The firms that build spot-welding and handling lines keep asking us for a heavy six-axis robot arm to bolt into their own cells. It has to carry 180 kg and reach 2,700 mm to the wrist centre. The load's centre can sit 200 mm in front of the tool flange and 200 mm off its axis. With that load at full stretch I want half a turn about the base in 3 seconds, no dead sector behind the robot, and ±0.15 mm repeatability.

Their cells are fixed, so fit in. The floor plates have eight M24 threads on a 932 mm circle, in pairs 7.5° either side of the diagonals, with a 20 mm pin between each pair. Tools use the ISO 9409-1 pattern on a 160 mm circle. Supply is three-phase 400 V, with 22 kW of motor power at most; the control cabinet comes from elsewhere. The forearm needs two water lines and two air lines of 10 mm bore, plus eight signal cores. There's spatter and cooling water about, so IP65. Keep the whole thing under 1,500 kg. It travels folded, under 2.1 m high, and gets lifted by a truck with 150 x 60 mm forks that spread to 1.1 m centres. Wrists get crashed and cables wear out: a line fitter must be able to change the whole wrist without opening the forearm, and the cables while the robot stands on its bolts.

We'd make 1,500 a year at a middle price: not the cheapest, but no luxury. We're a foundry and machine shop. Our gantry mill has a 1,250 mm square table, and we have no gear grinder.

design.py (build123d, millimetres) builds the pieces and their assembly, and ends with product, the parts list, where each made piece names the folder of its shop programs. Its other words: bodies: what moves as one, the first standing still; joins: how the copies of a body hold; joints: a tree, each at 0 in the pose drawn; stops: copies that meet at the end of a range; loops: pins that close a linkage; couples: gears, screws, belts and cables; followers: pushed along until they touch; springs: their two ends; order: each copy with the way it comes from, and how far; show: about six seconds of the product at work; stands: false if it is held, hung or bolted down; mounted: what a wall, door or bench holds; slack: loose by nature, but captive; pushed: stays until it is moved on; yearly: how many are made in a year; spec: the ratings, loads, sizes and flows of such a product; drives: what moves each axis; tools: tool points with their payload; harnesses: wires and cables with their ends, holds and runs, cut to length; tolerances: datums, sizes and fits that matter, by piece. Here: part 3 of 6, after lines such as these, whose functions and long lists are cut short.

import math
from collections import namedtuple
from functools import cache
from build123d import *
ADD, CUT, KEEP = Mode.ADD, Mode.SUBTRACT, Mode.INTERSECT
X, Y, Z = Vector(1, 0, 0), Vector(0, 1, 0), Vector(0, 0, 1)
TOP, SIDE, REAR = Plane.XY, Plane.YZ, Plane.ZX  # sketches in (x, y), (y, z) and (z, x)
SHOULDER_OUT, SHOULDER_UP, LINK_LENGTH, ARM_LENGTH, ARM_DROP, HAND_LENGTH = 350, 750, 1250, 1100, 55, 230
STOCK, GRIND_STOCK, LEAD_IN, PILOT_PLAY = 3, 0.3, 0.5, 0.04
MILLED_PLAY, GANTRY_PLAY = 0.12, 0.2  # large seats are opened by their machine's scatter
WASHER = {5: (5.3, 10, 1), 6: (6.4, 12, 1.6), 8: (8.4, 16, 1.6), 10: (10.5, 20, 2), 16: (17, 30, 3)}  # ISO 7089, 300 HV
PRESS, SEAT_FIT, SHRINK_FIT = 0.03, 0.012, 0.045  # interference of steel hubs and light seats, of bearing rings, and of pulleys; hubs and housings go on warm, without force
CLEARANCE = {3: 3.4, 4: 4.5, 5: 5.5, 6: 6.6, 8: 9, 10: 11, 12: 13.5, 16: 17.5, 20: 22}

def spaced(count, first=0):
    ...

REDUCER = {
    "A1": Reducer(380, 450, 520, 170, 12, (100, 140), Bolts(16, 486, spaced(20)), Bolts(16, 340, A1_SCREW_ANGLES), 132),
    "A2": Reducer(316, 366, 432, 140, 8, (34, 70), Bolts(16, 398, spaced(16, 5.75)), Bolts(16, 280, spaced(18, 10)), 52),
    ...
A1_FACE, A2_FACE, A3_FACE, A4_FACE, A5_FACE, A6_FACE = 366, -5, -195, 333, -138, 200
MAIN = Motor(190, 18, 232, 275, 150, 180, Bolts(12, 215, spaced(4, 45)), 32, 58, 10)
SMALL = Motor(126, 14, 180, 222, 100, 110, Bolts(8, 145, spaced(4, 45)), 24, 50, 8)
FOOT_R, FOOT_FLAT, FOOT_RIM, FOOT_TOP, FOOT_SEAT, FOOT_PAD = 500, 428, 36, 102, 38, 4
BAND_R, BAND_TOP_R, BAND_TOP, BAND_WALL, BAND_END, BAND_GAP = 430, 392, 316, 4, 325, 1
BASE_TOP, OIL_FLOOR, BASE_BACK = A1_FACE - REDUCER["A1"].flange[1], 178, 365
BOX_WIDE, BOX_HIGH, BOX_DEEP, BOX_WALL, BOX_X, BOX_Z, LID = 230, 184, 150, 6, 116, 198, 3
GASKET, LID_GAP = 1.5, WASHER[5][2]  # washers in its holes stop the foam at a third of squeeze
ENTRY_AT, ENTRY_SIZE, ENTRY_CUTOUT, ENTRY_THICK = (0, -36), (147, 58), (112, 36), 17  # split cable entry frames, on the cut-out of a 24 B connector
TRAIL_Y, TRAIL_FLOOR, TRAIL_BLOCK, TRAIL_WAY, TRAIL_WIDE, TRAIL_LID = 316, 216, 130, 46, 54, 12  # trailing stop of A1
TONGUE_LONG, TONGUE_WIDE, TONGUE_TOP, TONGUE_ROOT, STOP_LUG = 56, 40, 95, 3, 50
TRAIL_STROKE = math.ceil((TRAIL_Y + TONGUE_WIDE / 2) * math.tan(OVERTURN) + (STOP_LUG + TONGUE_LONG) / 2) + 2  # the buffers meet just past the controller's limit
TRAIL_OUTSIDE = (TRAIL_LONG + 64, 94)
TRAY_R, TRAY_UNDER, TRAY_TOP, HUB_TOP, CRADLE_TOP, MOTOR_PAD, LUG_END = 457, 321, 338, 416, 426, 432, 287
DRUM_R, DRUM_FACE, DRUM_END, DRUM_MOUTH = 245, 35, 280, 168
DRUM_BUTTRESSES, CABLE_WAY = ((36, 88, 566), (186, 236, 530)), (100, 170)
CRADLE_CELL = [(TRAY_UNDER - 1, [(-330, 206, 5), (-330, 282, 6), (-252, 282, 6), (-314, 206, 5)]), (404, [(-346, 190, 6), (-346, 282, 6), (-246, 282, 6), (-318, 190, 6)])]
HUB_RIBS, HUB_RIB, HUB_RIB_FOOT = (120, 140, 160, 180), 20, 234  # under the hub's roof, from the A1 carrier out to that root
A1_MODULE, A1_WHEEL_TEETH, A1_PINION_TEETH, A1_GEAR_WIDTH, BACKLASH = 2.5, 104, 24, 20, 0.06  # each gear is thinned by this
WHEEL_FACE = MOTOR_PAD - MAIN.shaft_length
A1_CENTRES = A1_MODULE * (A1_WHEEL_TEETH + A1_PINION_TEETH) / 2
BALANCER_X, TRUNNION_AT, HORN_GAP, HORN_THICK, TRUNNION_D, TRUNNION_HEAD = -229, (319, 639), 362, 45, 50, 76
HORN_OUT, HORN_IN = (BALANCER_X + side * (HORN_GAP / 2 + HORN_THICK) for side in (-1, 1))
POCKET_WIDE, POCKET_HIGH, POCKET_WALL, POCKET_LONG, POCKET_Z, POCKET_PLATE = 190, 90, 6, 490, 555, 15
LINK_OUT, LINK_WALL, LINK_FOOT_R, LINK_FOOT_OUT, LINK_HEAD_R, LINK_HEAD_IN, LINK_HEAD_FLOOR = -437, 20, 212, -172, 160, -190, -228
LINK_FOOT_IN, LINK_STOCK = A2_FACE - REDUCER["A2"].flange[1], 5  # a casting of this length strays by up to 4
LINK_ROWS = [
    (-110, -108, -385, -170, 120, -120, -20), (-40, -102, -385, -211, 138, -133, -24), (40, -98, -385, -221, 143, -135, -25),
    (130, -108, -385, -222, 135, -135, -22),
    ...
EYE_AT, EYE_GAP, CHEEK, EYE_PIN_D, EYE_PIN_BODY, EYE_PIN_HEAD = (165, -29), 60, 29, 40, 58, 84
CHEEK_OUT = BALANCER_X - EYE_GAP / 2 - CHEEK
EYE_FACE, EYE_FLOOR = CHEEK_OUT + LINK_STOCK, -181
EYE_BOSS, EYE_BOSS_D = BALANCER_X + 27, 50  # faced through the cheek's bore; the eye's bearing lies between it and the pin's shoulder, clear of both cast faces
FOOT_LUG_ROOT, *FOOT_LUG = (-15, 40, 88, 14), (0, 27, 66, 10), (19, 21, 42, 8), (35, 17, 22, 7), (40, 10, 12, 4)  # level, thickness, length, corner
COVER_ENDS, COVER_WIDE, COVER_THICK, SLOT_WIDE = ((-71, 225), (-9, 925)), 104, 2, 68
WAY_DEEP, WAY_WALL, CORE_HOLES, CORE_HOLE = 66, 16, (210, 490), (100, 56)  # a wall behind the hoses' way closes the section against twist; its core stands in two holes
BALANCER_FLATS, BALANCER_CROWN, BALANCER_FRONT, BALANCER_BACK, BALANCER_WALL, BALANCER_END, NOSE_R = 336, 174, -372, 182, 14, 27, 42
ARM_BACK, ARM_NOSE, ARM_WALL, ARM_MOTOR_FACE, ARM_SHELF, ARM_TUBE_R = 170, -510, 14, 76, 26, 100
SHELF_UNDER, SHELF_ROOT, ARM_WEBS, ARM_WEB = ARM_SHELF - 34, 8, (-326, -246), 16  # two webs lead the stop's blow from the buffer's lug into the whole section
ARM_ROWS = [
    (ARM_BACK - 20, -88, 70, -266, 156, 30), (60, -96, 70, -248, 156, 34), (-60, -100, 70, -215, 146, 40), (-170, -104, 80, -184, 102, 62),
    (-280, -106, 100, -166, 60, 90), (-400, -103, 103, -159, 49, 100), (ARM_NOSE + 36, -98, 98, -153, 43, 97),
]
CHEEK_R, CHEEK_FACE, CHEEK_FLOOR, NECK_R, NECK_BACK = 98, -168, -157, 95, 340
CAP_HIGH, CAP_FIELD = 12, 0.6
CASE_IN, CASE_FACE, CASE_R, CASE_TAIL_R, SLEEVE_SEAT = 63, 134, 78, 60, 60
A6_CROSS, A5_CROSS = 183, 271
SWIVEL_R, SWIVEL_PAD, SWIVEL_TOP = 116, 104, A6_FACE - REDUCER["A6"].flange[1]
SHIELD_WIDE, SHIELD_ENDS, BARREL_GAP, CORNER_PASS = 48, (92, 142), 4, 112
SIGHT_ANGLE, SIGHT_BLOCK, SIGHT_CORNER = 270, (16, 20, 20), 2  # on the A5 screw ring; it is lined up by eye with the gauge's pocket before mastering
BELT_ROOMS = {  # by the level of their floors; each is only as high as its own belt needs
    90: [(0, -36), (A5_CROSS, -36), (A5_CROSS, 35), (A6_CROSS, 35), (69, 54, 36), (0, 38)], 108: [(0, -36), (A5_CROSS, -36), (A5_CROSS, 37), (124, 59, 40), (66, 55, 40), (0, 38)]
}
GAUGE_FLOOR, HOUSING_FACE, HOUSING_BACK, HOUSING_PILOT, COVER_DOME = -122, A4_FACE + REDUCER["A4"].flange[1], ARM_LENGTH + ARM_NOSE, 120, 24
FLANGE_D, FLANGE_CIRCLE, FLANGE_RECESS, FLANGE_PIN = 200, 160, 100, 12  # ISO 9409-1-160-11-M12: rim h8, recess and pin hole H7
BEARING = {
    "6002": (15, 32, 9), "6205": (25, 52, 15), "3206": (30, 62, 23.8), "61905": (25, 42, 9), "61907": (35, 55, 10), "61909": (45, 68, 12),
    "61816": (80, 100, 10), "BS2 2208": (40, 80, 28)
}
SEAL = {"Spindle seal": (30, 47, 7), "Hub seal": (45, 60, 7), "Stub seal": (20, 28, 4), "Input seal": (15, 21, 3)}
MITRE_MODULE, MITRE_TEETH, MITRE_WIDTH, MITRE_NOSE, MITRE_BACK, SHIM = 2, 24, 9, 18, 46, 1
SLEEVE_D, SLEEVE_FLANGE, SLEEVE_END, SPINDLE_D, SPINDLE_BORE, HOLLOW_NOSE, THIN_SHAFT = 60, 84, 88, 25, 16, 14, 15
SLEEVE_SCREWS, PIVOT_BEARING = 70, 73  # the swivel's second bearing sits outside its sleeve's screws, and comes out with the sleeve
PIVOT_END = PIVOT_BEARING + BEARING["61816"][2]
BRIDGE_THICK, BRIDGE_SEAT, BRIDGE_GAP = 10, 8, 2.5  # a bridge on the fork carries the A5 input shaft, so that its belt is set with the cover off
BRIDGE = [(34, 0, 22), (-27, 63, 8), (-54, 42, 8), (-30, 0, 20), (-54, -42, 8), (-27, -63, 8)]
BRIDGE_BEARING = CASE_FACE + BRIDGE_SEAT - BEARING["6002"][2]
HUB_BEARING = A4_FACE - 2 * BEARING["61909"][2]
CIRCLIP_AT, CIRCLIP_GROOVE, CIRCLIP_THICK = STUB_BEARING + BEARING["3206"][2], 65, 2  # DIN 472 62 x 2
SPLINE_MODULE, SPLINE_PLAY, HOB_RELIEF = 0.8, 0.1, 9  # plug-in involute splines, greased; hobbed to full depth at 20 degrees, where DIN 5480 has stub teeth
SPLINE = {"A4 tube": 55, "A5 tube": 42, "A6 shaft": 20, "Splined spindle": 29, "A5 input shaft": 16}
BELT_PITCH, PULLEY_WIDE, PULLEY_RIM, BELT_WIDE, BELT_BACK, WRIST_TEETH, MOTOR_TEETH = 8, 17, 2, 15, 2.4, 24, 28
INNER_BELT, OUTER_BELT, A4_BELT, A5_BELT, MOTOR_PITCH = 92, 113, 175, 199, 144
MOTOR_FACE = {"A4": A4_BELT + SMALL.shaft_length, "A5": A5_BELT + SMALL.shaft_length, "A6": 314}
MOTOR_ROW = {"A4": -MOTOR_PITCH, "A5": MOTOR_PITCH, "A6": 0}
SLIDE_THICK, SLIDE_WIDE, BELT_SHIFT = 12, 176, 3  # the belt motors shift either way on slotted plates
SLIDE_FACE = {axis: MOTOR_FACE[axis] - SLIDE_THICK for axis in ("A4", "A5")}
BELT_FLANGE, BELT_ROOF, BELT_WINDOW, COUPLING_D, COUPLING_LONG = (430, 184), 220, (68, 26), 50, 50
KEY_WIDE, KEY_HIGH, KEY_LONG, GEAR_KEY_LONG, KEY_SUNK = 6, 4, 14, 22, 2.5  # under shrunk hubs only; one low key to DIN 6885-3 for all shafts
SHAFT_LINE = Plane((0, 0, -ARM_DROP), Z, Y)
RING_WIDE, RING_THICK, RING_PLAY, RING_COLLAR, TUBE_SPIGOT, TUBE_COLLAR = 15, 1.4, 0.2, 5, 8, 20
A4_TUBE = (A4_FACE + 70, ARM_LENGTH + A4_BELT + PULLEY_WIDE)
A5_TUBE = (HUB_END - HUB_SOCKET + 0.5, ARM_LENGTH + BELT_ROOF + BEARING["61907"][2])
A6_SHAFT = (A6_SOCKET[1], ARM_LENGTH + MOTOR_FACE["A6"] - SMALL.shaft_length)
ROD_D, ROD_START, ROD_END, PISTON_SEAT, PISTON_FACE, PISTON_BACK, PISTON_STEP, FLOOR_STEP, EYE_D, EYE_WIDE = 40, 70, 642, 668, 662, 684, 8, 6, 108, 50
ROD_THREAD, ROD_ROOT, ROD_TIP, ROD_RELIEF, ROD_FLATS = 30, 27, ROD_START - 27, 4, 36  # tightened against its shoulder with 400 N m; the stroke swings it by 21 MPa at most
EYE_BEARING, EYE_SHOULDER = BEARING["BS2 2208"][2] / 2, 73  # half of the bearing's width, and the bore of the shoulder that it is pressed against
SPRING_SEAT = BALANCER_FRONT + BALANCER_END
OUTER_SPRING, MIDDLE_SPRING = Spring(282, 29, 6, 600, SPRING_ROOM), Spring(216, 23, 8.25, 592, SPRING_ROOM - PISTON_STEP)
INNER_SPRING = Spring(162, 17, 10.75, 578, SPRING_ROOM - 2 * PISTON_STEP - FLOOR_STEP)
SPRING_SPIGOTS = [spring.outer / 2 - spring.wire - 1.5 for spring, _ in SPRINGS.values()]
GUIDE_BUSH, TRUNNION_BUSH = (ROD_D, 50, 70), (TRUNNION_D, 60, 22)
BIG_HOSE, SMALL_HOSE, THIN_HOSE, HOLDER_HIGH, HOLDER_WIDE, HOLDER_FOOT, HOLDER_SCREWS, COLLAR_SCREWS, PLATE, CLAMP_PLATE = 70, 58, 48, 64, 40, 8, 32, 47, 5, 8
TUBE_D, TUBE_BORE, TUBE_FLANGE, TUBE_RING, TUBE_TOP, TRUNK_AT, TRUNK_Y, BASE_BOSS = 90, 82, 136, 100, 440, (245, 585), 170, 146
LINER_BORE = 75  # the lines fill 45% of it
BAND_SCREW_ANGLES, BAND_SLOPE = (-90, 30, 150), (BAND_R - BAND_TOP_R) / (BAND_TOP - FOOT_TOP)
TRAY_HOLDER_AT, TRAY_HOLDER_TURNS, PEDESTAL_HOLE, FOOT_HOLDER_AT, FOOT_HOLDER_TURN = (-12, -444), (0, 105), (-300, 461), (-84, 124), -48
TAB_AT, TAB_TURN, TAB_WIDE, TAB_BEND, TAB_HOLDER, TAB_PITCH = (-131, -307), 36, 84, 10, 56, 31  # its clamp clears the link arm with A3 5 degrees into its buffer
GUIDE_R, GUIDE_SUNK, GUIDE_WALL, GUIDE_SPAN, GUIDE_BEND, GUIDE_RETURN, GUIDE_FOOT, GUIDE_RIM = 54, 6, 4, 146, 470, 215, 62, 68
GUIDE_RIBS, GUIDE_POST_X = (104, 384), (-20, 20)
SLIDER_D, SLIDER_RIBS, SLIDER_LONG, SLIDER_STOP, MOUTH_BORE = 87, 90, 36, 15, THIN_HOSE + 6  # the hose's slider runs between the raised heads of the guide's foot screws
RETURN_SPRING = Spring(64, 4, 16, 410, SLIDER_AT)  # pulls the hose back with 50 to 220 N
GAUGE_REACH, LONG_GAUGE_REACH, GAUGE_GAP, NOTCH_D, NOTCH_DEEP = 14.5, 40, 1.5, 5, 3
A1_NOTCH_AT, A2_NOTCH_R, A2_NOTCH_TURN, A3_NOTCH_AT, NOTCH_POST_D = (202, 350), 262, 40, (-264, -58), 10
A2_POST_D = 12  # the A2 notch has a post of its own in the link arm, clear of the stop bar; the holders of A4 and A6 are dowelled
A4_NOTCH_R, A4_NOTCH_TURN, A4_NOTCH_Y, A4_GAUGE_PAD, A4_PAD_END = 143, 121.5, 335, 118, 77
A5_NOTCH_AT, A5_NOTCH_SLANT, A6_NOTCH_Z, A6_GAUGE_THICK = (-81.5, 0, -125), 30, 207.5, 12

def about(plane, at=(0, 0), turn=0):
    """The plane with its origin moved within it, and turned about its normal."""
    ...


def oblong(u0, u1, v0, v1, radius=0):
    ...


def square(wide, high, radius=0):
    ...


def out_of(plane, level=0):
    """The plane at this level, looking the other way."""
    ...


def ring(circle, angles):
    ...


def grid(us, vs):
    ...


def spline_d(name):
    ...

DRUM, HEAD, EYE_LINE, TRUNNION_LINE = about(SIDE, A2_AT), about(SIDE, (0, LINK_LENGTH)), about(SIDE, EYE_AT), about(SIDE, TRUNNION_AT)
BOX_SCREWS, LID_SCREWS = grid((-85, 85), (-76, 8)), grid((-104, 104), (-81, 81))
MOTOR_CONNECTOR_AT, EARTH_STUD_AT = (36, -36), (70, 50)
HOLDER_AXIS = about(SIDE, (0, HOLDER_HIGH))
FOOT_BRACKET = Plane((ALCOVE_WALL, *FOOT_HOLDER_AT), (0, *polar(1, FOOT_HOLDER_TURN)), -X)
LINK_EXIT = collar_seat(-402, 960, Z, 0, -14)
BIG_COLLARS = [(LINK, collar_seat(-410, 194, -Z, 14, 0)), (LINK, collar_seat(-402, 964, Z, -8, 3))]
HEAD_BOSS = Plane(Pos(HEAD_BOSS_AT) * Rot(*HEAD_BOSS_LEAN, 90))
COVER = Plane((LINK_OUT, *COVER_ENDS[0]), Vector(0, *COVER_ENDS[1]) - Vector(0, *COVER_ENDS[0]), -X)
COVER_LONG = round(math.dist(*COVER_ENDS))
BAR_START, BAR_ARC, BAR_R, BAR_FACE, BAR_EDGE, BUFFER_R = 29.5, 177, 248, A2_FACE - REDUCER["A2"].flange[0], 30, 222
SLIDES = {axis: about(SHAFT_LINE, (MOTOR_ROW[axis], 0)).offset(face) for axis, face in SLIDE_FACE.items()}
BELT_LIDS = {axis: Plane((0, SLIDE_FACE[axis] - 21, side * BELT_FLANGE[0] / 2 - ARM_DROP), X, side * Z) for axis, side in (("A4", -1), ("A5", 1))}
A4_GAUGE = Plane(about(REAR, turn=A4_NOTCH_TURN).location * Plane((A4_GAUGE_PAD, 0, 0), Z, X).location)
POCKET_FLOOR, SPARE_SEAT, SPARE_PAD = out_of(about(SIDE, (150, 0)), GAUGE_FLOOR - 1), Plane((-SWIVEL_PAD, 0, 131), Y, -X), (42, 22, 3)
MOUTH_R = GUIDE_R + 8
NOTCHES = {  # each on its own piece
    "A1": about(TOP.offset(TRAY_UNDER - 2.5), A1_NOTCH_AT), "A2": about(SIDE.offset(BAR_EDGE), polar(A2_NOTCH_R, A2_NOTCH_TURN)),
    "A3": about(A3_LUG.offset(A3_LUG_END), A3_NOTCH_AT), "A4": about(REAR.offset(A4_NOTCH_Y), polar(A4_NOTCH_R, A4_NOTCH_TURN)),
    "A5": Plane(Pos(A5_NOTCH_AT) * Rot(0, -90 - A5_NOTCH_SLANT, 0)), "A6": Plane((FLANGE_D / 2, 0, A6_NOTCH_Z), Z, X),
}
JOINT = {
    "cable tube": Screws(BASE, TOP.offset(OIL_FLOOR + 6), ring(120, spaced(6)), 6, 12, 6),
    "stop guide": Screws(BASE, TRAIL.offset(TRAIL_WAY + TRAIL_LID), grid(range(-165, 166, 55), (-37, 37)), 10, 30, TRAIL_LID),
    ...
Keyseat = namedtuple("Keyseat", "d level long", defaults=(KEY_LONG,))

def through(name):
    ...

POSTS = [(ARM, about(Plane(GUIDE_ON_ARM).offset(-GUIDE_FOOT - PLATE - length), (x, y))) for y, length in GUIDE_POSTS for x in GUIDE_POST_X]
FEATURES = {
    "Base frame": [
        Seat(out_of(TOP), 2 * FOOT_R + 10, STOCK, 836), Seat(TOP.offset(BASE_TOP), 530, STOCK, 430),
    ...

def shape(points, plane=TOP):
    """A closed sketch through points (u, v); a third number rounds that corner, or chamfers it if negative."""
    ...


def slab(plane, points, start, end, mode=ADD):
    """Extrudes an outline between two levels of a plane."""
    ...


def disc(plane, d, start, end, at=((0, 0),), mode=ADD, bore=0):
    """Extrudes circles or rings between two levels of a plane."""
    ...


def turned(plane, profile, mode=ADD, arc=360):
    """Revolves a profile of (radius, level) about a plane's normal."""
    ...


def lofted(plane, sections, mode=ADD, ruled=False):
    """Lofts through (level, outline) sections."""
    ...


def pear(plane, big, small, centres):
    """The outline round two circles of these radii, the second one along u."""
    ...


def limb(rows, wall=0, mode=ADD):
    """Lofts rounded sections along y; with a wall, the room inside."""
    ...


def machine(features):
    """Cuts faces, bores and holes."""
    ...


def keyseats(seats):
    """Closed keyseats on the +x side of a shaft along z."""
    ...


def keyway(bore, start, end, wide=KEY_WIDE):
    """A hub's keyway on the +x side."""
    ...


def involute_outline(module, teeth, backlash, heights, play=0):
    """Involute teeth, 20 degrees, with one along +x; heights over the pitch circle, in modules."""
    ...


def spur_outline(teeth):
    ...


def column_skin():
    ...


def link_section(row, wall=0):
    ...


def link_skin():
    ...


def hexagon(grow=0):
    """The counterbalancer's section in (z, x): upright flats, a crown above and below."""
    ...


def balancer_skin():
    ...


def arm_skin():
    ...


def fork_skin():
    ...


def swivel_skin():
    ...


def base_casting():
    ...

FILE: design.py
@cache
def column_casting():
    with BuildPart() as casting:
        add(column_skin())
        roof = HUB_TOP - 18
        turned(TOP, [(0, 300), (356, 300), (332, roof, 18), (203, roof, 8), (200, A1_FACE - 6), (149, A1_FACE - 6), (147, roof, 4), (0, roof)], CUT)
        turned(about(TOP, turn=-108), [(196, A1_FACE - 6), (350, A1_FACE - 6), (336, roof + 2), (196, roof + 2)], arc=88)  # under the drum's foot the roof is as deep as the hub
        slab(TOP, [(84, -354, 10), (216, -354, 20), (216, -268, 10), (84, -326, 10)], 300, roof - 10, CUT)  # but for the foot's outer corner
        for angle in HUB_RIBS:
            rib = [(196, roof + 2), (196, A1_FACE - 6), (HUB_RIB_FOOT, A1_FACE - 6), (HUB_RIB_FOOT + 40, TRAY_UNDER), (362, TRAY_UNDER), (340, roof + 2)]
            slab(Plane(Rot(0, 0, angle) * Plane.XZ.location), rib, -HUB_RIB / 2, HUB_RIB / 2)
        lofted(TOP, CRADLE_CELL, CUT)
        slab(SIDE, [(-358, TRAY_UNDER + 6), (-358, LUG_END, 4), (-298, LUG_END, 4), (-270, roof + 2), (-330, roof + 2)], -STOP_LUG / 2, STOP_LUG / 2)  # meets the trailing stop
        slab(SIDE, [(-358, TRAY_UNDER + 6), (-356, TRAY_UNDER - 6), (-292, TRAY_UNDER - 6, 4), (-270, roof + 2), (-330, roof + 2)], -STOP_LUG, STOP_LUG)  # its buttress
        disc(TOP, 98, roof - 5, MOTOR_PAD + 10, mode=CUT)
        slab(TOP, oblong(186, 214, -36, 36, 10), A1_FACE - 6, roof + 2)  # the pinion's room is shut below, so that the carrier's O-ring bears all round
        disc(TOP, 76, WHEEL_FACE - 2, MOTOR_PAD + 10, [(A1_CENTRES, 0)], CUT)
        turned(
            DRUM,
            [
                (0, DRUM_FACE + STOCK), (162, DRUM_FACE + STOCK), (165, DRUM_FACE + 20, 4), (DRUM_R - 16, DRUM_FACE + 20, 6), (DRUM_R - 19, 180, 134),
                (DRUM_MOUTH, 262), (DRUM_MOUTH, 300), (0, 300)
            ],
            CUT
        )
        disc(DRUM, 58, A2_FACE - 10, DRUM_FACE + 10, mode=CUT)
        slab(REAR, oblong(HUB_TOP + 2, 498, *CABLE_WAY, 30), -260, -160, CUT)  # cable way through the drum's foot
        slab(SIDE, [(-372, HUB_TOP + 4, 20), (-236, HUB_TOP + 4, 12), (-232, 526, 8), (-280, 508), (-350, 498), (-408, 506, 8)], DRUM_FACE + 44, 204, CUT)
        disc(SIDE, SMALL_HOSE - 8, DRUM_FACE - 30, DRUM_FACE + 50, [PEDESTAL_HOLE], CUT)
        disc(TRUNNION_LINE, TRUNNION_D - 2 * STOCK, HORN_OUT - 5, 5, mode=CUT)
    return casting.part


@cache
def link_casting():
    with BuildPart() as room:
        lofted(TOP, [link_section(row, LINK_WALL) for row in LINK_ROWS[2:]])
        slab(REAR, [(0, -70), (62, -70), (62, -176), (122, -218), (216, -218), (216, -480), (0, -480)], -260, 260, CUT)  # roof of the alcove
        slab(REAR, [(900, -480), (900, -432), (1075, -320), (1135, -306), (1135, -170), (1260, -170), (1260, -480)], -260, 260, CUT)  # slope of the head
        slab(LINK_EXIT, oblong(-80, 100, -184, 110), -24, 260, CUT)
        disc(SIDE, 2 * LINK_FOOT_R - 8, LINK_FOOT_OUT - 2, -70, mode=CUT)
        disc(HEAD, 2 * LINK_HEAD_R - 10, -400, -170, mode=CUT)
        slab(SIDE, [(16, 230), (22, 34, 12), (66, 8, 10), (98, 60, 12), (92, 230)], -260, -178)  # in the web of the eye's fork
        slab(COVER, oblong(-100, COVER_LONG + 100, -260, 260), -WAY_DEEP - WAY_WALL, -WAY_DEEP, CUT)
    with BuildPart() as casting:
        add(link_skin())
        add(room.part, mode=CUT)
        slab(COVER, oblong(-80, COVER_LONG + 90, -SLOT_WIDE / 2, SLOT_WIDE / 2), -WAY_DEEP, 5, CUT)  # the hoses' way
        for u in CORE_HOLES:
            slab(about(COVER, (u, 0)), square(*CORE_HOLE, CORE_HOLE[1] / 2 - 1), -WAY_DEEP - WAY_WALL - 1, 0, CUT)
        disc(on(FOOT_BRACKET.offset(CLAMP_PLATE).location, HOLDER_AXIS), SMALL_HOSE - 8, -150, -30, mode=CUT)  # the motor cables run inside the closed section
        slab(LINK_EXIT, oblong(-66, 66, -172, 90), 0, 190, CUT)
        lofted(HEAD_BOSS, [(-66, oblong(-70, 50, -52, 40, 20)), (0, oblong(-60, 56, -46, 38, 20))])
        lofted(HEAD_BOSS, [(0, oblong(-60, 60, -46, 100, 14)), (150, oblong(-62, 62, -36, 100, 14))], CUT)
        lofted(HEAD_BOSS, [(-100, oblong(-41, 13, -51, 3, 26)), (1, square(54, 54, 26))], CUT)
        for _, seat in BIG_COLLARS:  # pads under the hose collars
            for side in (1, -1):
                slab(seat, oblong(side * (COLLAR_SCREWS - 11), side * (COLLAR_SCREWS + 11), -16, 16, 6), -64, 0)
            slab(seat, square(2 * COLLAR_SCREWS + 26, 122, 20), 0, HOLDER_WIDE + 24, CUT)
        turned(HEAD, [(0, LINK_HEAD_FLOOR), (90, LINK_HEAD_FLOOR), (90, LINK_HEAD_FLOOR - LINK_STOCK), (134, LINK_HEAD_FLOOR - LINK_STOCK, 6), (136, -290), (136, -400), (0, -400)], CUT)
        disc(HEAD, 170, A3_FACE - 12, LINK_HEAD_IN, mode=CUT)
        disc(EYE_LINE, EYE_BOSS_D, EYE_BOSS - LINK_STOCK, EYE_BOSS + 6)
        disc(EYE_LINE, EYE_PIN_BODY - 2 * LINK_STOCK, CHEEK_OUT - 10, BALANCER_X, mode=CUT)
        disc(EYE_LINE, EYE_PIN_D - 2 * LINK_STOCK, BALANCER_X, EYE_FLOOR - 4, mode=CUT)
        bore = REDUCER["A2"].body / 2 - LINK_STOCK
        turned(SIDE, [(0, -60), (bore, -60), (bore, -157, 4), (0, -157)], CUT)
    return casting.part


@cache
def stop_bar_casting():
    inner = REDUCER["A2"].body / 2 + 2
    with BuildPart() as casting:
        turned(
            about(SIDE, turn=BAR_START),
            [
                (inner, BAR_FACE - STOCK), (BAR_R, BAR_FACE - STOCK), (BAR_R - 1, BAR_EDGE, 4), (BAR_R - 19, BAR_EDGE, 4), (BAR_R - 21, BAR_FACE + 22, 6),
                (inner, BAR_FACE + 22)
            ],
            arc=BAR_ARC
        )
        for start in (BAR_START, BAR_START + BAR_ARC - 5):  # blocks for the buffers
            turned(about(SIDE, turn=start), oblong(inner + 10, BAR_R - 10, BAR_FACE + 10, BAR_EDGE), arc=5)
    return casting.part

@cache
def balancer_casting():
    _, middle, inner = SPRING_SPIGOTS
    with BuildPart() as room:
        slab(REAR, hexagon(-4 - BALANCER_WALL), SPRING_SEAT, BALANCER_BACK + 10)
        turned(
            REAR.offset(SPRING_SEAT),
            [(0, 0), (middle, 0), (middle - 1, FLOOR_STEP), (inner, FLOOR_STEP), (inner - 1, 2 * FLOOR_STEP), (42, 2 * FLOOR_STEP), (40, 19), (0, 19)], CUT
        )
        disc(REAR, 24, SPRING_SEAT, SPRING_SEAT + 18, ring(OUTER_SPRING.outer + 28, spaced(6, 30)), CUT)  # centre the outer spring
        disc(REAR, 26, BALANCER_BACK - 30, BALANCER_BACK + 10, JOINT["balancer lid"].at, CUT)
        for plane in (SIDE, out_of(SIDE)):
            disc(plane, 84, 144, 160, mode=CUT)
    with BuildPart() as casting:
        add(balancer_skin())
        add(room.part, mode=CUT)
        disc(REAR, GUIDE_BUSH[1] - 2 * STOCK, BALANCER_FRONT - 40, 0, mode=CUT)
    return casting.part


@cache
def arm_casting():
    pilot = REDUCER["A3"].body / 2
    with BuildPart() as room:
        limb(ARM_ROWS, ARM_WALL)
        disc(SIDE, 2 * pilot + 40, -140, -44, mode=CUT)  # wall of the oil room
        disc(SIDE, 34, ARM_MOTOR_FACE - 32, ARM_MOTOR_FACE, ring(MAIN.bolts.circle, MAIN.bolts.angles), CUT)
        for _, plane in POSTS:
            disc(plane, 26, -26, 0, mode=CUT)
        for y in ARM_WEBS:
            disc(SHAFT_LINE, 400, y, y + ARM_WEB, mode=CUT, bore=100)
    with BuildPart() as casting:
        add(arm_skin())
        add(room.part, mode=CUT)
        turned(
            SIDE,
            [
                (0, -140), (pilot - STOCK, -140), (pilot - STOCK, -60, 2), (29, -60), (29, 0), (60, 0), (60, 90), (0, 90)
            ],
            CUT
        )
        disc(SHAFT_LINE, 60, ARM_BACK - 40, ARM_BACK + 10, mode=CUT)
        disc(SHAFT_LINE, 108, ARM_NOSE - 10, ARM_NOSE + 50, mode=CUT)
    return casting.part


@cache
def belt_case_casting():
    with BuildPart() as casting:
        slab(SHAFT_LINE, square(*BELT_FLANGE, 24), ARM_BACK - STOCK, ARM_BACK + 15)
        slab(SHAFT_LINE, square(130, 130, 14), ARM_BACK, MOTOR_FACE["A6"] + STOCK)
        for axis, face in SLIDE_FACE.items():
            side = math.copysign(1, MOTOR_ROW[axis])
            slab(SHAFT_LINE, oblong(0, MOTOR_ROW[axis], -54, 54), ARM_BACK, face - 1)
            slab(SHAFT_LINE, oblong(side * 78, side * BELT_FLANGE[0] / 2, -65, 65, 8), ARM_BACK, face + STOCK)
            slab(SLIDES[axis], square(62, SLIDE_WIDE, 8), ARM_BACK - face, STOCK)
        slab(SHAFT_LINE, oblong(-MOTOR_PITCH - 44, 44, -44, 44, 43), ARM_BACK - 10, BELT_ROOF - 17, CUT)
        slab(SHAFT_LINE, oblong(-44, MOTOR_PITCH + 44, -44, 44, 43), ARM_BACK - 10, BELT_ROOF, CUT)
        disc(SHAFT_LINE, 94, ARM_BACK - 10, 320, grid((-MOTOR_PITCH, MOTOR_PITCH), (0,)), CUT)
        turned(SHAFT_LINE, [(0, ARM_BACK), (24, ARM_BACK), (24, BELT_ROOF + 16), (48, BELT_ROOF + 16, 6), (50, 320), (0, 320)], CUT)
        for plane in BELT_LIDS.values():  # through these the fitter holds each belt open for its pulley, and measures its tension
            slab(plane, square(*BELT_WINDOW, 6), -50, 1, CUT)
    return casting.part


@cache
def wrist_housing_casting():
    front, back = HOUSING_FACE - STOCK, HOUSING_BACK + STOCK
    with BuildPart() as casting:
        turned(
            REAR,
            [
                (91, front), (116, front), (116, front + 28, 4), (111, front + 34, 4), (107, front + 96), (105, front + 98), (ARM_TUBE_R, back), (54, back),
                (54, HOUSING_BACK - 17), (87, HOUSING_BACK - 17, 4), (91, front + 40)
            ]
        )
        slab(A4_GAUGE, oblong(HOUSING_FACE + 4, HOUSING_FACE + A4_PAD_END, -13, 13, 5), -16, 0)  # pad of the A4 gauge
    return casting.part


@cache
def fork_casting():
    with BuildPart() as casting:
        add(fork_skin())
        for floor, outline in BELT_ROOMS.items():
            slab(SIDE, outline, floor, 150, CUT)
        seat = BEARING["61816"][1] / 2
        turned(SIDE, [(0, 0), (seat - 6, 0), (seat - 6, PIVOT_BEARING), (seat - STOCK, PIVOT_BEARING), (seat - STOCK, 86), (seat + 1, 86), (seat + 2, 150), (0, 150)], CUT)
        for y in (A6_CROSS, A5_CROSS):  # rooms of the mitre gears
            turned(
                about(SIDE, (y, 0)), [(0, 8), (29.5, 8, 6), (29.5, 45), (27, 45), (27, SLEEVE_SEAT + STOCK), (39, SLEEVE_SEAT + STOCK), (40, 150), (0, 150)], CUT
            )
        turned(REAR, [(0, A6_CROSS - 10), (28, A6_CROSS - 10, 10), (28, CIRCLIP_AT + 5), (33, CIRCLIP_AT + 5), (33, HUB_BEARING - 7), (28, HUB_BEARING - 7), (28, 350), (0, 350)], CUT)
        turned(SIDE, [(0, -180), (86, -180), (84, CHEEK_FLOOR - STOCK), (22, CHEEK_FLOOR - STOCK), (22, -130), (0, -130)], CUT)
        lofted(REAR, [(100, oblong(-58, 58, -112, -46, 16)), (200, oblong(-58, 58, -102, -46, 16)), (300, oblong(-36, 36, -72, -42, 14))], CUT, ruled=True)  # lightens the neck
        for side in (1, -1):
            slab(REAR, [(side * z, x, 5) for z, x in ((22, -62), (46, -62), (73, -24), (73, 20), (56, 56), (42, 56), (42, -28))], 202, 298, CUT)
            disc(TOP, 30, *sorted((side * 38, side * 78)), [(0, A5_CROSS)])  # boss for the oil way
    return casting.part


@cache
def swivel_casting():
    with BuildPart() as room:
        turned(SIDE, [(0, -95), (95, -95), (95, 6, 60), (66, 45, 8), (27, 45), (27, 70), (0, 70)])
        disc(TOP, 100, 45, 120, mode=CUT)
    with BuildPart() as casting:
        add(swivel_skin())
        add(room.part, mode=CUT)
        turned(
            TOP,
            [
                (0, 30), (27, 30), (27, SLEEVE_SEAT + STOCK), (43, SLEEVE_SEAT + STOCK), (44, 104, 10), (62, SWIVEL_TOP - 20), (84, SWIVEL_TOP - 20), (84, 160),
                (0, 160)
            ],
            CUT
        )
    return casting.part


@cache
def wrist_cover_casting():
    dome = ((-STOCK, 0), (8, 0.4), (14, 5), (20, 18), (COVER_DOME, 40))
    bridge_room = offset(shape(BRIDGE, SIDE.offset(CASE_FACE - STOCK)), BRIDGE_GAP)
    with BuildPart() as casting:
        loft([pear(SIDE.offset(CASE_FACE + x), CASE_R + 2 - less, CASE_TAIL_R + 2 - less, A5_CROSS) for x, less in dome], ruled=True)
        lofted(SIDE, [(CASE_FACE - STOCK, oblong(-10, A5_CROSS + 38, -40, 40, 30)), (CASE_FACE + 10, oblong(-6, A5_CROSS + 30, -32, 32, 24))], CUT)
        extrude(bridge_room, STOCK + BRIDGE_THICK + BRIDGE_GAP, dir=X, mode=CUT)
    return casting.part


@cache
def foot_lug_casting():
    with BuildPart() as casting:
        lofted(TOP, [(level, square(*section)) for level, *section in FOOT_LUG])
        slab(TOP, square(*FOOT_LUG[0][1:]), -STOCK, 0)
    return casting.part


def box_room(less=0):
    """The inside of a box; the corners keep posts for the lid's screws."""
    u, v = BOX_WIDE / 2 - BOX_WALL - less, BOX_HIGH / 2 - BOX_WALL - less
    corner = [(u, v - 13, 3), (u - 13, v - 13, 7), (u - 13, v, 3)]
    return [(su * a, sv * b, r) for su, sv in ((1, 1), (-1, 1), (-1, -1), (1, -1)) for a, b, r in corner[::su * sv]]


@cache
def box_casting():
    draft = 3
    with BuildPart() as casting:
        lofted(TOP, [(-STOCK, square(BOX_WIDE - 2 * draft, BOX_HIGH - 2 * draft, 9)), (BOX_DEEP + STOCK, square(BOX_WIDE, BOX_HIGH, 12))])
        lofted(TOP, [(BOX_WALL, box_room(draft)), (BOX_DEEP + STOCK, box_room())], CUT)
        lofted(about(TOP, ENTRY_AT), [(-STOCK, square(*ENTRY_CUTOUT, 5)), (BOX_WALL, square(*(size + 2 for size in ENTRY_CUTOUT), 6))], CUT)
    return casting.part


def machined(casting, name):
    with BuildPart() as piece:
        add(casting)
        machine(FEATURES[name])
    return piece.part


def make_base_frame():
    return machined(base_casting(), "Base frame")


def make_column():
    return machined(column_casting(), "Column")


def make_link_arm():
    return machined(link_casting(), "Link arm")


def make_foot_lug():
    return machined(foot_lug_casting(), "Foot lug")


def make_stop_bar():
    return machined(stop_bar_casting(), "Stop bar")


def make_balancer_housing():
    return machined(balancer_casting(), "Balancer housing")


def make_arm():
    return machined(arm_casting(), "Arm")


def make_belt_case():
    return machined(belt_case_casting(), "Belt case")


def make_wrist_housing():
    return machined(wrist_housing_casting(), "Wrist housing")


def make_fork():
    return machined(fork_casting(), "Fork")


def make_swivel():
    return machined(swivel_casting(), "Swivel")


def make_wrist_cover():
    return machined(wrist_cover_casting(), "Wrist cover")


@cache
def make_box():
    return machined(box_casting(), "Box")


# ================================================================ plate, sheet and tube


def plate(name, outline, thick, level=0, window=None):
    with BuildPart() as piece:
        slab(TOP, outline, level, level + thick)
        if window:
            slab(TOP, window, level, level + thick, CUT)
        machine(FEATURES[name])
    return piece.part


def make_connector_lid():
    u, v = MOTOR_CONNECTOR_AT
    return plate("Connector lid", square(BOX_WIDE, BOX_HIGH, 12), LID, window=oblong(u - 56, u + 56, v - 18, v + 18, 3))


def make_board_lid():
    return plate("Board lid", square(BOX_WIDE, BOX_HIGH, 12), LID)


def make_interface_lid():
    return plate("Interface lid", square(BOX_WIDE, BOX_HIGH, 12), LID)


GASKET_HOLE = WASHER[5][1] + 0.5


def make_lid_gasket():
    with BuildPart() as piece:
        slab(TOP, square(BOX_WIDE, BOX_HIGH, 12), 0, GASKET)
        slab(TOP, box_room(), 0, GASKET, CUT)
        disc(TOP, GASKET_HOLE, 0, GASKET, LID_SCREWS, CUT)
    return piece.part


def make_pocket_plate():
    return plate("Pocket plate", oblong(-190, 190, -98, 24, 8), POCKET_PLATE)


def make_holder_plate():
    return plate("Holder plate", [(42, -11, 4), (42, 16, 4), (-38, 16, 4), (-38, 48, 4), (-63, 48, 4), (-63, -11, 4)], CLAMP_PLATE)


def make_foot_bracket():
    return plate("Foot bracket", [(44, -18, 6), (44, 18, 6), (8, 48, 8), (-44, 48, 8), (-44, -44, 6), (-8, -44, 6)], CLAMP_PLATE)


def make_cable_cover():
    return plate("Cable cover", oblong(0, COVER_LONG, -COVER_WIDE / 2, COVER_WIDE / 2, 6), COVER_THICK)


def make_balancer_lid():
    return plate("Balancer lid", hexagon(1), PLATE)


TAB_ROOT, TAB_HALF, TAB_TOP, TAB_CORNER = TAB_BEND + CLAMP_PLATE, TAB_WIDE / 2, TAB_HOLDER + 31, 14
CLAMP_FOOT = [
    (TAB_HALF, -TAB_ROOT), (-TAB_HALF, -TAB_ROOT), (-TAB_HALF, -TAB_ROOT - 5, 3), (-TAB_HALF - CLAMP_PLATE, -TAB_ROOT - 5, 3), (-TAB_HALF - CLAMP_PLATE, -12, 3),
    (-110, 48, 6), (-137, 21, 6), (-13, -106, 6), (10, -81, 6), (TAB_HALF, -22, 6),
]


def make_clamp_plate():
    with BuildPart() as piece:
        slab(TOP, CLAMP_FOOT, 0, CLAMP_PLATE)
        foot, inner = -TAB_ROOT - 1, -CLAMP_PLATE
        slab(SIDE, [(foot, 0), (0, 0, TAB_ROOT), (0, TAB_TOP), (inner, TAB_TOP), (inner, CLAMP_PLATE, TAB_BEND), (foot, CLAMP_PLATE)], -TAB_HALF, TAB_HALF)
        fillet(piece.edges().filter_by(Axis.Y).group_by(Axis.Z)[-1], TAB_CORNER)
        machine(FEATURES["Clamp plate"])
    return piece.part


def make_stop_guide():
    return plate("Stop guide", square(*TRAIL_OUTSIDE, 12), TRAIL_LID, window=square(2 * TRAIL_STROKE + TONGUE_LONG + 50, TONGUE_WIDE + 2 * TONGUE_ROOT, 3))


def make_motor_slide():
    with BuildPart() as piece:
        slab(TOP, square(SMALL.square, SLIDE_WIDE, 8), 0, SLIDE_THICK)
        disc(TOP, SMALL.pilot + 0.4, 0, SLIDE_THICK, mode=CUT)
        with BuildSketch():
            with Locations(*JOINT["A4 slide"].at):
                SlotCenterToCenter(2 * BELT_SHIFT, CLEARANCE[8])
        extrude(amount=SLIDE_THICK, mode=CUT)
        machine(FEATURES["Motor slide"])
    return piece.part


def make_belt_lid():
    return plate("Belt lid", square(112, 40, 6), LID)


A4_GAUGE_FACE, A4_GAUGE_TOE, A4_GAUGE_TOP, GAUGE_WIDE = A4_NOTCH_Y + GAUGE_GAP + GAUGE_REACH - PLATE, HOUSING_FACE + A4_PAD_END, A4_NOTCH_R - A4_GAUGE_PAD + 13, 24


def make_a4_gauge_holder():
    face, toe, top = A4_GAUGE_FACE, A4_GAUGE_TOE, A4_GAUGE_TOP
    with BuildPart() as piece:
        profile = [(toe, 0), (face, 0, 2 * PLATE + 1), (face, top), (face + PLATE, top), (face + PLATE, PLATE, PLATE + 1), (toe, PLATE)]
        slab(Plane.XZ, profile, -GAUGE_WIDE / 2, GAUGE_WIDE / 2)
        machine(FEATURES["A4 gauge holder"])
    return piece.part


def make_a6_gauge_holder():
    half = [(22, 107, 7), (22, SHIELD_ENDS[1], 7), (GAUGE_WIDE / 2, 160, 20), (GAUGE_WIDE / 2, A6_NOTCH_Z + 11, 8)]
    return plate("A6 gauge holder", [(side * u, v, r) for side in (1, -1) for u, v, r in half[::side]], A6_GAUGE_THICK)


def bridge_blank():
    with BuildPart() as blank:
        slab(TOP, BRIDGE, 0, BRIDGE_THICK)
        disc(TOP, BEARING["6002"][1] - 4, 0, BRIDGE_THICK, mode=CUT)
    return blank.part


def make_bearing_bridge():
    return machined(bridge_blank(), "Bearing bridge")


def make_gauge_guard():
    """Keeps the probe from marking the floor of the fork's pocket."""
    return plate("Gauge guard", square(34, 86, 16), LID, window=square(28, 46, 10))


def make_sight_block():
    return plate("Sight block", square(*SIGHT_BLOCK[:2], SIGHT_CORNER), SIGHT_BLOCK[2])


def make_seat_cover():
    """Keeps the barrel's spare pair of threads clean for a tool's hose bracket."""
    return plate("Seat cover", square(*SPARE_PAD), PLATE)


def make_guide_plate():
    return plate("Guide plate", oblong(-52, 52, -14, 590, 10), PLATE, -GUIDE_FOOT - PLATE)


def make_fork_pocket():
    with BuildPart() as piece:
        slab(SIDE, square(POCKET_HIGH, POCKET_WIDE, 2 * POCKET_WALL), -POCKET_LONG / 2, POCKET_LONG / 2)
        slab(SIDE, square(POCKET_HIGH - 2 * POCKET_WALL, POCKET_WIDE - 2 * POCKET_WALL, POCKET_WALL), -POCKET_LONG / 2, POCKET_LONG / 2, CUT)
    return piece.part


# ================================================================ formed plastic


def make_base_band():
    hem_r, hem = BAND_R - BAND_GAP * BAND_SLOPE, FOOT_TOP + BAND_GAP  # hangs on its screws, clear of the cast foot
    with BuildPart() as piece:
        turned(TOP, [(hem_r, hem), (BAND_TOP_R, BAND_TOP), (BAND_TOP_R - BAND_WALL, BAND_TOP), (hem_r - BAND_WALL, hem)])
        slab(TOP, oblong(-300, 300, BAND_END, 500), 0, BAND_TOP + 1, CUT)  # open at the boxes
        machine([through(f"band {k}") for k in (1, 2, 3)])
    return piece.part


def guide_body(less=0, past=0):
    """The upper half of the hose guide as a solid: a J of tube, a web in its bend and three ribs. less makes it smaller all round."""
    r, half = GUIDE_R - less, GUIDE_SPAN / 2
    with BuildPart() as rib:
        lofted(TOP, [(-12, square(118 - 2 * less, 46 - 2 * less, 11 - less)), (GUIDE_FOOT - less, square(84 - 1.6 * less, 34 - 1.85 * less, 11 - less))])
        fillet(rib.faces().sort_by(Axis.Z)[-1].edges(), 8 - less)
    with BuildSketch(REAR.offset(GUIDE_BEND)) as bore:
        with Locations((-GUIDE_SUNK, GUIDE_SPAN)):
            Circle(r)
    with BuildPart() as body:
        disc(REAR, 2 * r, -past, GUIDE_BEND, [(-GUIDE_SUNK, 0)])
        disc(REAR, 2 * r, GUIDE_RETURN - past, GUIDE_BEND, [(-GUIDE_SUNK, GUIDE_SPAN)])
        revolve(bore.sketch, Axis((half, GUIDE_BEND, 0), Z), 180)
        slab(
            SIDE, [(GUIDE_RETURN + 30 + less, -4), (GUIDE_RETURN + 42 + 0.7 * less, 34 - less, 14 - less), (GUIDE_BEND + 56, 34 - less), (GUIDE_BEND + 56, -4)],
            12, GUIDE_SPAN - 12
        )
        with Locations(*grid((0,), GUIDE_RIBS), (GUIDE_SPAN, GUIDE_RIBS[1])):
            add(rib.part)
        slab(TOP, square(1400, 1400), -100, 0, CUT)
    return body.part


def guide_outline():
    r, right, back = GUIDE_R + 1, GUIDE_SPAN + GUIDE_RIM, GUIDE_BEND + GUIDE_SPAN / 2 + GUIDE_RIM
    corner = GUIDE_SPAN / 2 + GUIDE_RIM - 1
    return [(-r, 0), (r, 0), (r, 30, 8), (GUIDE_RIM, 44, 8), (GUIDE_RIM, GUIDE_RETURN + 26, 8), (GUIDE_SPAN - r, GUIDE_RETURN + 26, 8), (GUIDE_SPAN - r, GUIDE_RETURN), (GUIDE_SPAN + r, GUIDE_RETURN),
            (GUIDE_SPAN + r, GUIDE_RETURN + 30, 8), (right, GUIDE_RETURN + 44, 8), (right, back, corner), (-GUIDE_RIM, back, corner), (-GUIDE_RIM, 44, 8),
            (-r, 30, 8)]


@cache
def guide_shell():
    with BuildPart() as shell:
        add(guide_body())
        slab(TOP, guide_outline(), 0, GUIDE_WALL)
        add(guide_body(GUIDE_WALL, 1), mode=CUT)
    return shell.part


def make_upper_guide_shell():
    return machined(guide_shell(), "Upper guide shell")


def make_lower_guide_shell():
    return machined(mirror(guide_shell(), TOP), "Lower guide shell")


# ================================================================ turned and milled pieces, each about its own z

C = -LEAD_IN  # a lead-in chamfer at a corner of a profile


def lathe_piece(profile, name=None):
    with BuildPart() as piece:
        turned(TOP, profile)
        machine(FEATURES.get(name, []))
    return piece.part


def trumpet(way):
    """Holds the two shells' ends together; two set screws peg it to them."""
    bore = GUIDE_R + 1.15
    ribs = [corner for z in (14, 2, -5) for corner in ((MOUTH_R, z + 4), (MOUTH_R - 1.5, z + 4), (MOUTH_R - 1.5, z), (MOUTH_R, z))]
    outside = [(MOUTH_R, 20), *ribs, (MOUTH_R, -10, -3), (46, -10), (44, -24, -2)]
    return lathe_piece([(way / 2, 0, -1), (bore, 0), (bore, 20, -1), *outside, (38, -24), (way / 2, -10)], "Guide mouth")


def make_guide_mouth():
    return trumpet(MOUTH_BORE)


def make_guide_inlet():
    return trumpet(THIN_HOSE)


POST_R, POST_SEAT = (NOTCH_POST_D + 1.5 * PRESS) / 2, TRAIL_FLOOR + TRAIL_WAY + TRAIL_LID - NOTCHES["A1"].origin.Z
NOTCH_POST = [(0, POST_SEAT - TRAIL_LID - 14), (POST_R, POST_SEAT - TRAIL_LID - 14, C), (POST_R, POST_SEAT), (8, POST_SEAT), (8, 0, -1), (0, 0)]


def make_notch_post():
    return lathe_piece(NOTCH_POST, "Notch post")


A2_POST_R, A2_POST_SEAT = (A2_POST_D + 1.5 * PRESS) / 2, LINK_FOOT_IN - BAR_EDGE
A2_NOTCH_POST = [(0, A2_POST_SEAT - 20), (A2_POST_R, A2_POST_SEAT - 20, C), (A2_POST_R, A2_POST_SEAT), (9, A2_POST_SEAT), (9, 0, -1), (0, 0)]


def make_a2_notch_post():
    return lathe_piece(A2_NOTCH_POST, "A2 notch post")


def make_cable_tube():
    return lathe_piece(oblong(TUBE_BORE / 2, TUBE_D / 2, OIL_FLOOR - 12, TUBE_TOP, -1.5))


def make_tube_liner():
    """The lines turn on this, and never touch the steel tube or its edges."""
    r, seat, foot, top = LINER_BORE / 2, TUBE_BORE / 2 + 0.05, OIL_FLOOR - 20, TUBE_TOP + 8
    outside = [(seat - 0.3, foot, C), (seat - 0.3, TUBE_TOP - 42), (seat, TUBE_TOP - 40), (seat, TUBE_TOP), (TUBE_D / 2, TUBE_TOP), (TUBE_D / 2, top, -1)]
    return lathe_piece([(r, foot, -1.5), *outside, (r, top, -4)])


def make_tube_flange():
    return lathe_piece(oblong(TUBE_D / 2 + 0.05, (TUBE_FLANGE - GANTRY_PLAY) / 2, OIL_FLOOR, OIL_FLOOR + 6, C), "Tube flange")


def make_centring_ring():
    r, way = (HOUSING_PILOT - PILOT_PLAY) / 2, LONG_SHAFTS["A4 tube"].bar / 2 + 1  # between arm and wrist housing; the tubes rest in it while the wrist is off
    return lathe_piece([(way, -6.9, C), (r, -6.9, C), (r, 7, C), (way, 7, -6)])


WHEEL_BLANK = [
    (50, WHEEL_FACE, C), (A1_MODULE * (A1_WHEEL_TEETH + 2) / 2, WHEEL_FACE), (A1_MODULE * (A1_WHEEL_TEETH + 2) / 2, WHEEL_FACE + A1_GEAR_WIDTH),
    (68, WHEEL_FACE + A1_GEAR_WIDTH, C), (68, WHEEL_FACE + 14), (50, WHEEL_FACE + 14)
]
PINION_LONG = 44
PINION_BLANK = [
    ((MAIN.shaft - PRESS) / 2, 0, C), (A1_MODULE * (A1_PINION_TEETH + 2) / 2, 0), (A1_MODULE * (A1_PINION_TEETH + 2) / 2, A1_GEAR_WIDTH + 2),
    (25, A1_GEAR_WIDTH + 2), (25, PINION_LONG, C), ((MAIN.shaft - PRESS) / 2, PINION_LONG, C)
]


# The shop has no gear grinder, so the A1 gears are not quenched: their teeth are finish-hobbed in tempered steel, on the ground bore and face
def make_a1_wheel():
    with BuildPart() as piece:
        slab(TOP, spur_outline(A1_WHEEL_TEETH), WHEEL_FACE, WHEEL_FACE + A1_GEAR_WIDTH)
        disc(TOP, 200, WHEEL_FACE, WHEEL_FACE + A1_GEAR_WIDTH, mode=CUT)
        turned(TOP, [(min(r, 100), *rest) for r, *rest in WHEEL_BLANK])
        machine(FEATURES["A1 wheel"])
    return piece.part


def make_a1_pinion():
    with BuildPart() as piece:
        slab(TOP, spur_outline(A1_PINION_TEETH), 0, A1_GEAR_WIDTH + 2)
        disc(TOP, 44, 0, PINION_LONG, mode=CUT)
        turned(TOP, [PINION_BLANK[0], (25, 0), *PINION_BLANK[4:]])
        keyway(MAIN.shaft + 3, 0, PINION_LONG, MAIN.key)
    return piece.part


TONGUE = square(TONGUE_LONG, TONGUE_WIDE, 2)


def make_trailing_stop():
    top = TRAIL_WAY - 0.4
    with BuildPart() as piece:
        slab(TOP, square(TRAIL_BLOCK, TRAIL_WIDE - 0.4), 0, top)
        slab(TOP, TONGUE, 0, TONGUE_TOP)
        fillet(piece.faces().filter_by(Plane.XY).sort_by(Axis.Z)[1].inner_wires()[0].edges(), TONGUE_ROOT)
        machine(FEATURES["Trailing stop"])
    return piece.part


TRUNNION_PIN, TRUNNION_TIP = TRUNNION_D - 0.05, -HORN_THICK - 26  # hardened and ground; slides out by hand once the rod is blocked


def make_trunnion_pin():
    r = TRUNNION_PIN / 2
    return lathe_piece([(0, TRUNNION_TIP), (r, TRUNNION_TIP, -1), (r, 0), (TRUNNION_HEAD / 2, 0), (TRUNNION_HEAD / 2, 4, -1.5), (0, 4)], "Trunnion pin")


def make_eye_pin():
    r, body, tip, shoulder = (EYE_PIN_D - 0.02) / 2, (EYE_PIN_BODY - 0.03) / 2, EYE_FACE - EYE_FLOOR + 1, EYE_FACE - BALANCER_X + EYE_BEARING + 0.1
    shank = [(r, tip, -1), (r, shoulder), (24, shoulder), (24, shoulder + 12), (body, shoulder + 12, -1), (body, 0)]
    return lathe_piece([(0, tip), *shank, (EYE_PIN_HEAD / 2, 0), (EYE_PIN_HEAD / 2, 6, -1), (0, 6)], "Eye pin")


EYE_SPACER = EYE_BOSS - BALANCER_X - EYE_BEARING - 0.1


def make_eye_spacer():
    return lathe_piece([(EYE_PIN_D / 2 + 0.1, 0, C), (24, 0), (24, EYE_SPACER), (EYE_PIN_D / 2 + 0.1, EYE_SPACER, C)])


def eye_outline():
    with BuildSketch() as outline:
        Circle(EYE_D / 2)
        Rectangle(EYE_WIDE, ROD_START + 8, align=(Align.CENTER, Align.MIN))
        fillet([v for v in outline.vertices() if 1 < v.Y < ROD_START], 12)
    return outline.sketch


def make_rod_eye():
    with BuildPart() as piece:
        extrude(eye_outline(), EYE_WIDE / 2, both=True)
        machine(FEATURES["Rod eye"])
    return piece.part

def make_rod():
    r, root, relief = ROD_THREAD / 2, ROD_ROOT / 2, ROD_START - ROD_RELIEF
    nose = [(0, ROD_TIP), (r, ROD_TIP, -1.5), (r, relief), (root, relief), (root, ROD_START)]
    return lathe_piece([*nose, (ROD_D / 2, ROD_START), (ROD_D / 2, ROD_END, -1), (0, ROD_END)], "Rod")


def make_piston():
    rim, bore, levels = OUTER_SPRING.outer / 2, ROD_D / 2 + 0.05, (PISTON_FACE, PISTON_FACE - PISTON_STEP, PISTON_FACE - 2 * PISTON_STEP, ROD_END - 8)
    steps = [corner for r, seat, top in zip(SPRING_SPIGOTS, levels, levels[1:]) for corner in ((r, seat), (r, top, -1))]
    return lathe_piece(
        [
            (11, PISTON_SEAT), (17, PISTON_SEAT), (17, PISTON_BACK), (rim, PISTON_BACK, -2), (rim, PISTON_FACE, -1), *steps, (bore, levels[-1], C),
            (bore, ROD_END), (11, ROD_END)
        ]
    )


def coil(spring):
    return lathe_piece(oblong(spring.outer / 2 - spring.wire, spring.outer / 2, 0, spring.fitted))


def make_outer_spring():
    return coil(OUTER_SPRING)


def make_middle_spring():
    return coil(MIDDLE_SPRING)


def make_inner_spring():
    return coil(INNER_SPRING)


def make_return_spring():
    return coil(RETURN_SPRING)


def make_cheek_cap():
    """Closes the right cheek; its pilot centres the A5 carrier."""
    pilot, tip = (REDUCER["A5"].bore - PILOT_PLAY) / 2, CHEEK_FLOOR - A5_FACE - 6
    return lathe_piece([(0, tip), (pilot, tip, -1), (pilot, 0), (61, 0), (61, 8, -2), (44, 8), (41, CAP_HIGH), (0, CAP_HIGH)], "Cheek cap")


def make_tool_flange():
    r, skirt, seat, floor = FLANGE_D / 2, A6_FACE - 7, REDUCER["A6"].carrier / 2, HAND_LENGTH - 8
    groove = [(r, HAND_LENGTH - 17, C), (r - 3, HAND_LENGTH - 17), (r - 3, HAND_LENGTH - 13), (r, HAND_LENGTH - 13, C)]
    return lathe_piece(
        [
            (25, A6_FACE), (seat, A6_FACE), (seat, skirt, C), (r - 3, skirt, -1), (r - 3, skirt + 9), (r, skirt + 9, C), *groove, (r, HAND_LENGTH, -1),
            (FLANGE_RECESS / 2, HAND_LENGTH, C), (FLANGE_RECESS / 2, floor), (25, floor)
        ],
        "Tool flange"
    )


def sleeve(name, collar):
    r, bore, wide = (SLEEVE_D - PILOT_PLAY) / 2, (BEARING["6205"][1] - SEAT_FIT) / 2, BEARING["6205"][2]
    land = SEAL["Spindle seal"][1] / 2
    outside = [(r, MITRE_BACK, C), (r, SLEEVE_SEAT), (SLEEVE_FLANGE / 2, SLEEVE_SEAT), *collar, (SLEEVE_D / 2, collar[-1][1]), (SLEEVE_D / 2, SLEEVE_END, C)]
    inside = [
        (bore, SLEEVE_END, C), (bore, SLEEVE_END - wide), (land, SLEEVE_END - wide, C), (land, MITRE_BACK + wide), (bore, MITRE_BACK + wide), (bore, MITRE_BACK, C)
    ]
    return lathe_piece(outside + inside, name)


def make_bearing_sleeve():
    return sleeve("Bearing sleeve", [(SLEEVE_FLANGE / 2, SLEEVE_SEAT + 5, C)])


def make_pivot_sleeve():
    seat = (BEARING["61816"][0] + SEAT_FIT) / 2
    return sleeve("Pivot sleeve", [(SLEEVE_FLANGE / 2, PIVOT_BEARING), (seat, PIVOT_BEARING), (seat, PIVOT_END, C)])


MITRE_KEY = MITRE_BACK - 12
GEAR_KEY, INNER_KEY, OUTER_KEY = Keyseat(SPINDLE_D, MITRE_KEY, GEAR_KEY_LONG), *(Keyseat(SPINDLE_D, level + PULLEY_WIDE / 2) for level in (INNER_BELT, OUTER_BELT))
LongShaft = namedtuple("LongShaft", "ends bar bore splined seat back")  # drawn tube; the length of its spline, and the seat that is ground at its rear end
LONG_SHAFTS = {
    "A4 tube": LongShaft(A4_TUBE, 46, 38, 32, BEARING["61909"][0] + SEAT_FIT, 34), "A5 tube": LongShaft(A5_TUBE, 36, 27, 26, BEARING["61907"][0] + SEAT_FIT, 33),
    "A6 shaft": LongShaft(A6_SHAFT, 25, 19, 0, SMALL.shaft, COUPLING_LONG / 2 + 1)
}
INPUT_TIP, INPUT_SPLINED = A5_FACE + REDUCER["A5"].length - 28, 30
SPLINED = {  # from the free end
    "Splined spindle": (INNER_BELT + PULLEY_WIDE, SLEEVE_END + HOB_RELIEF), "A5 input shaft": (INPUT_TIP, INPUT_TIP + INPUT_SPLINED),
    **{name: (shaft.ends[0], shaft.ends[0] + shaft.splined) for name, shaft in LONG_SHAFTS.items() if shaft.splined},
}
KEYSEATS = {
    "Spindle": [GEAR_KEY, INNER_KEY], "Hollow spindle": [GEAR_KEY, INNER_KEY], "Long spindle": [GEAR_KEY, OUTER_KEY], "Splined spindle": [GEAR_KEY],
    "A5 input shaft": [OUTER_KEY],
    **{name: [Keyseat(LONG_SHAFTS[name].bar, ARM_LENGTH + level + PULLEY_WIDE / 2)] for name, level in (("A4 tube", A4_BELT), ("A5 tube", A5_BELT))},
}


def spindle_blank(name):
    r, collar, wide = (SPINDLE_D + SEAT_FIT) / 2, SEAL["Spindle seal"][0] / 2, BEARING["6205"][2]
    end, (_, seal, deep) = PULLEY_WIDE + (OUTER_BELT if name == "Long spindle" else INNER_BELT), SEAL["Input seal"]
    middle = [(r, MITRE_BACK + wide), (collar, MITRE_BACK + wide), (collar, SLEEVE_END - wide, C), (r, SLEEVE_END - wide)]
    if name == "Hollow spindle":
        nose = [(SPINDLE_BORE / 2, HOLLOW_NOSE + deep), (seal / 2, HOLLOW_NOSE + deep), (seal / 2, HOLLOW_NOSE, C), (r, HOLLOW_NOSE, C)]
        return [*nose, *middle, (r, end, C), (SPINDLE_BORE / 2, end, C)]
    return [(0, MITRE_NOSE), (r, MITRE_NOSE, C), *middle, (r, end, C), (0, end)]


def relief_d(name):
    return SPLINE_MODULE * (SPLINE[name] - 2.75)


def cut_spline(name):
    """Hobs the gaps into a blank, from its free end to a relief."""
    start, end = SPLINED[name]
    with BuildPart() as gaps:
        disc(TOP, spline_d(name) + 4, start, end)
        slab(TOP, involute_outline(SPLINE_MODULE, SPLINE[name], 0, (-1.25, 0, 1.2)), start, end, CUT)
    add(gaps.part, mode=CUT)
    disc(TOP, spline_d(name) + 4, end, end + math.copysign(HOB_RELIEF, end - start), mode=CUT, bore=relief_d(name))


def spindle(name):
    with BuildPart() as piece:
        turned(TOP, spindle_blank(name))
        keyseats(KEYSEATS[name])
        if name in SPLINE:
            cut_spline(name)
    return piece.part


def make_spindle():
    return spindle("Spindle")


def make_hollow_spindle():
    return spindle("Hollow spindle")


def make_long_spindle():
    return spindle("Long spindle")


def make_splined_spindle():
    return spindle("Splined spindle")


def input_shaft_blank():
    r, seat, tip = (THIN_SHAFT + SEAT_FIT) / 2, (SPINDLE_D + SEAT_FIT) / 2, spline_d("A5 input shaft") / 2
    start, end = OUTER_BELT - PULLEY_RIM, OUTER_BELT + PULLEY_WIDE
    return [
        (0, INPUT_TIP), (tip, INPUT_TIP, C), (tip, INPUT_TIP + INPUT_SPLINED + 10), (r, INPUT_TIP + INPUT_SPLINED + 12), (r, start), (seat, start), (seat, end, C),
        (9.5, end), (9.5, BRIDGE_BEARING), (r, BRIDGE_BEARING), (r, CASE_FACE + BRIDGE_SEAT, C), (0, CASE_FACE + BRIDGE_SEAT)
    ]


def make_a5_input_shaft():
    with BuildPart() as piece:
        turned(TOP, input_shaft_blank())
        keyseats(KEYSEATS["A5 input shaft"])
        cut_spline("A5 input shaft")
    return piece.part


def ground_d(name):
    return LONG_SHAFTS[name].bar - 2 * GRIND_STOCK


def spigot_d(name):
    return LONG_SHAFTS[name].bore + 2


def tip_spigot(name, bore):
    """The rear end of a splined tip: its spigot centres it in its tube, and the chamfer takes the weld."""
    seam, r = tube_start(name), (spigot_d(name) - PILOT_PLAY) / 2
    return [(ground_d(name) / 2, seam, -1.2), (r, seam), (r, seam + TUBE_SPIGOT - 1, -0.3), (bore / 2, seam + TUBE_SPIGOT - 1)]
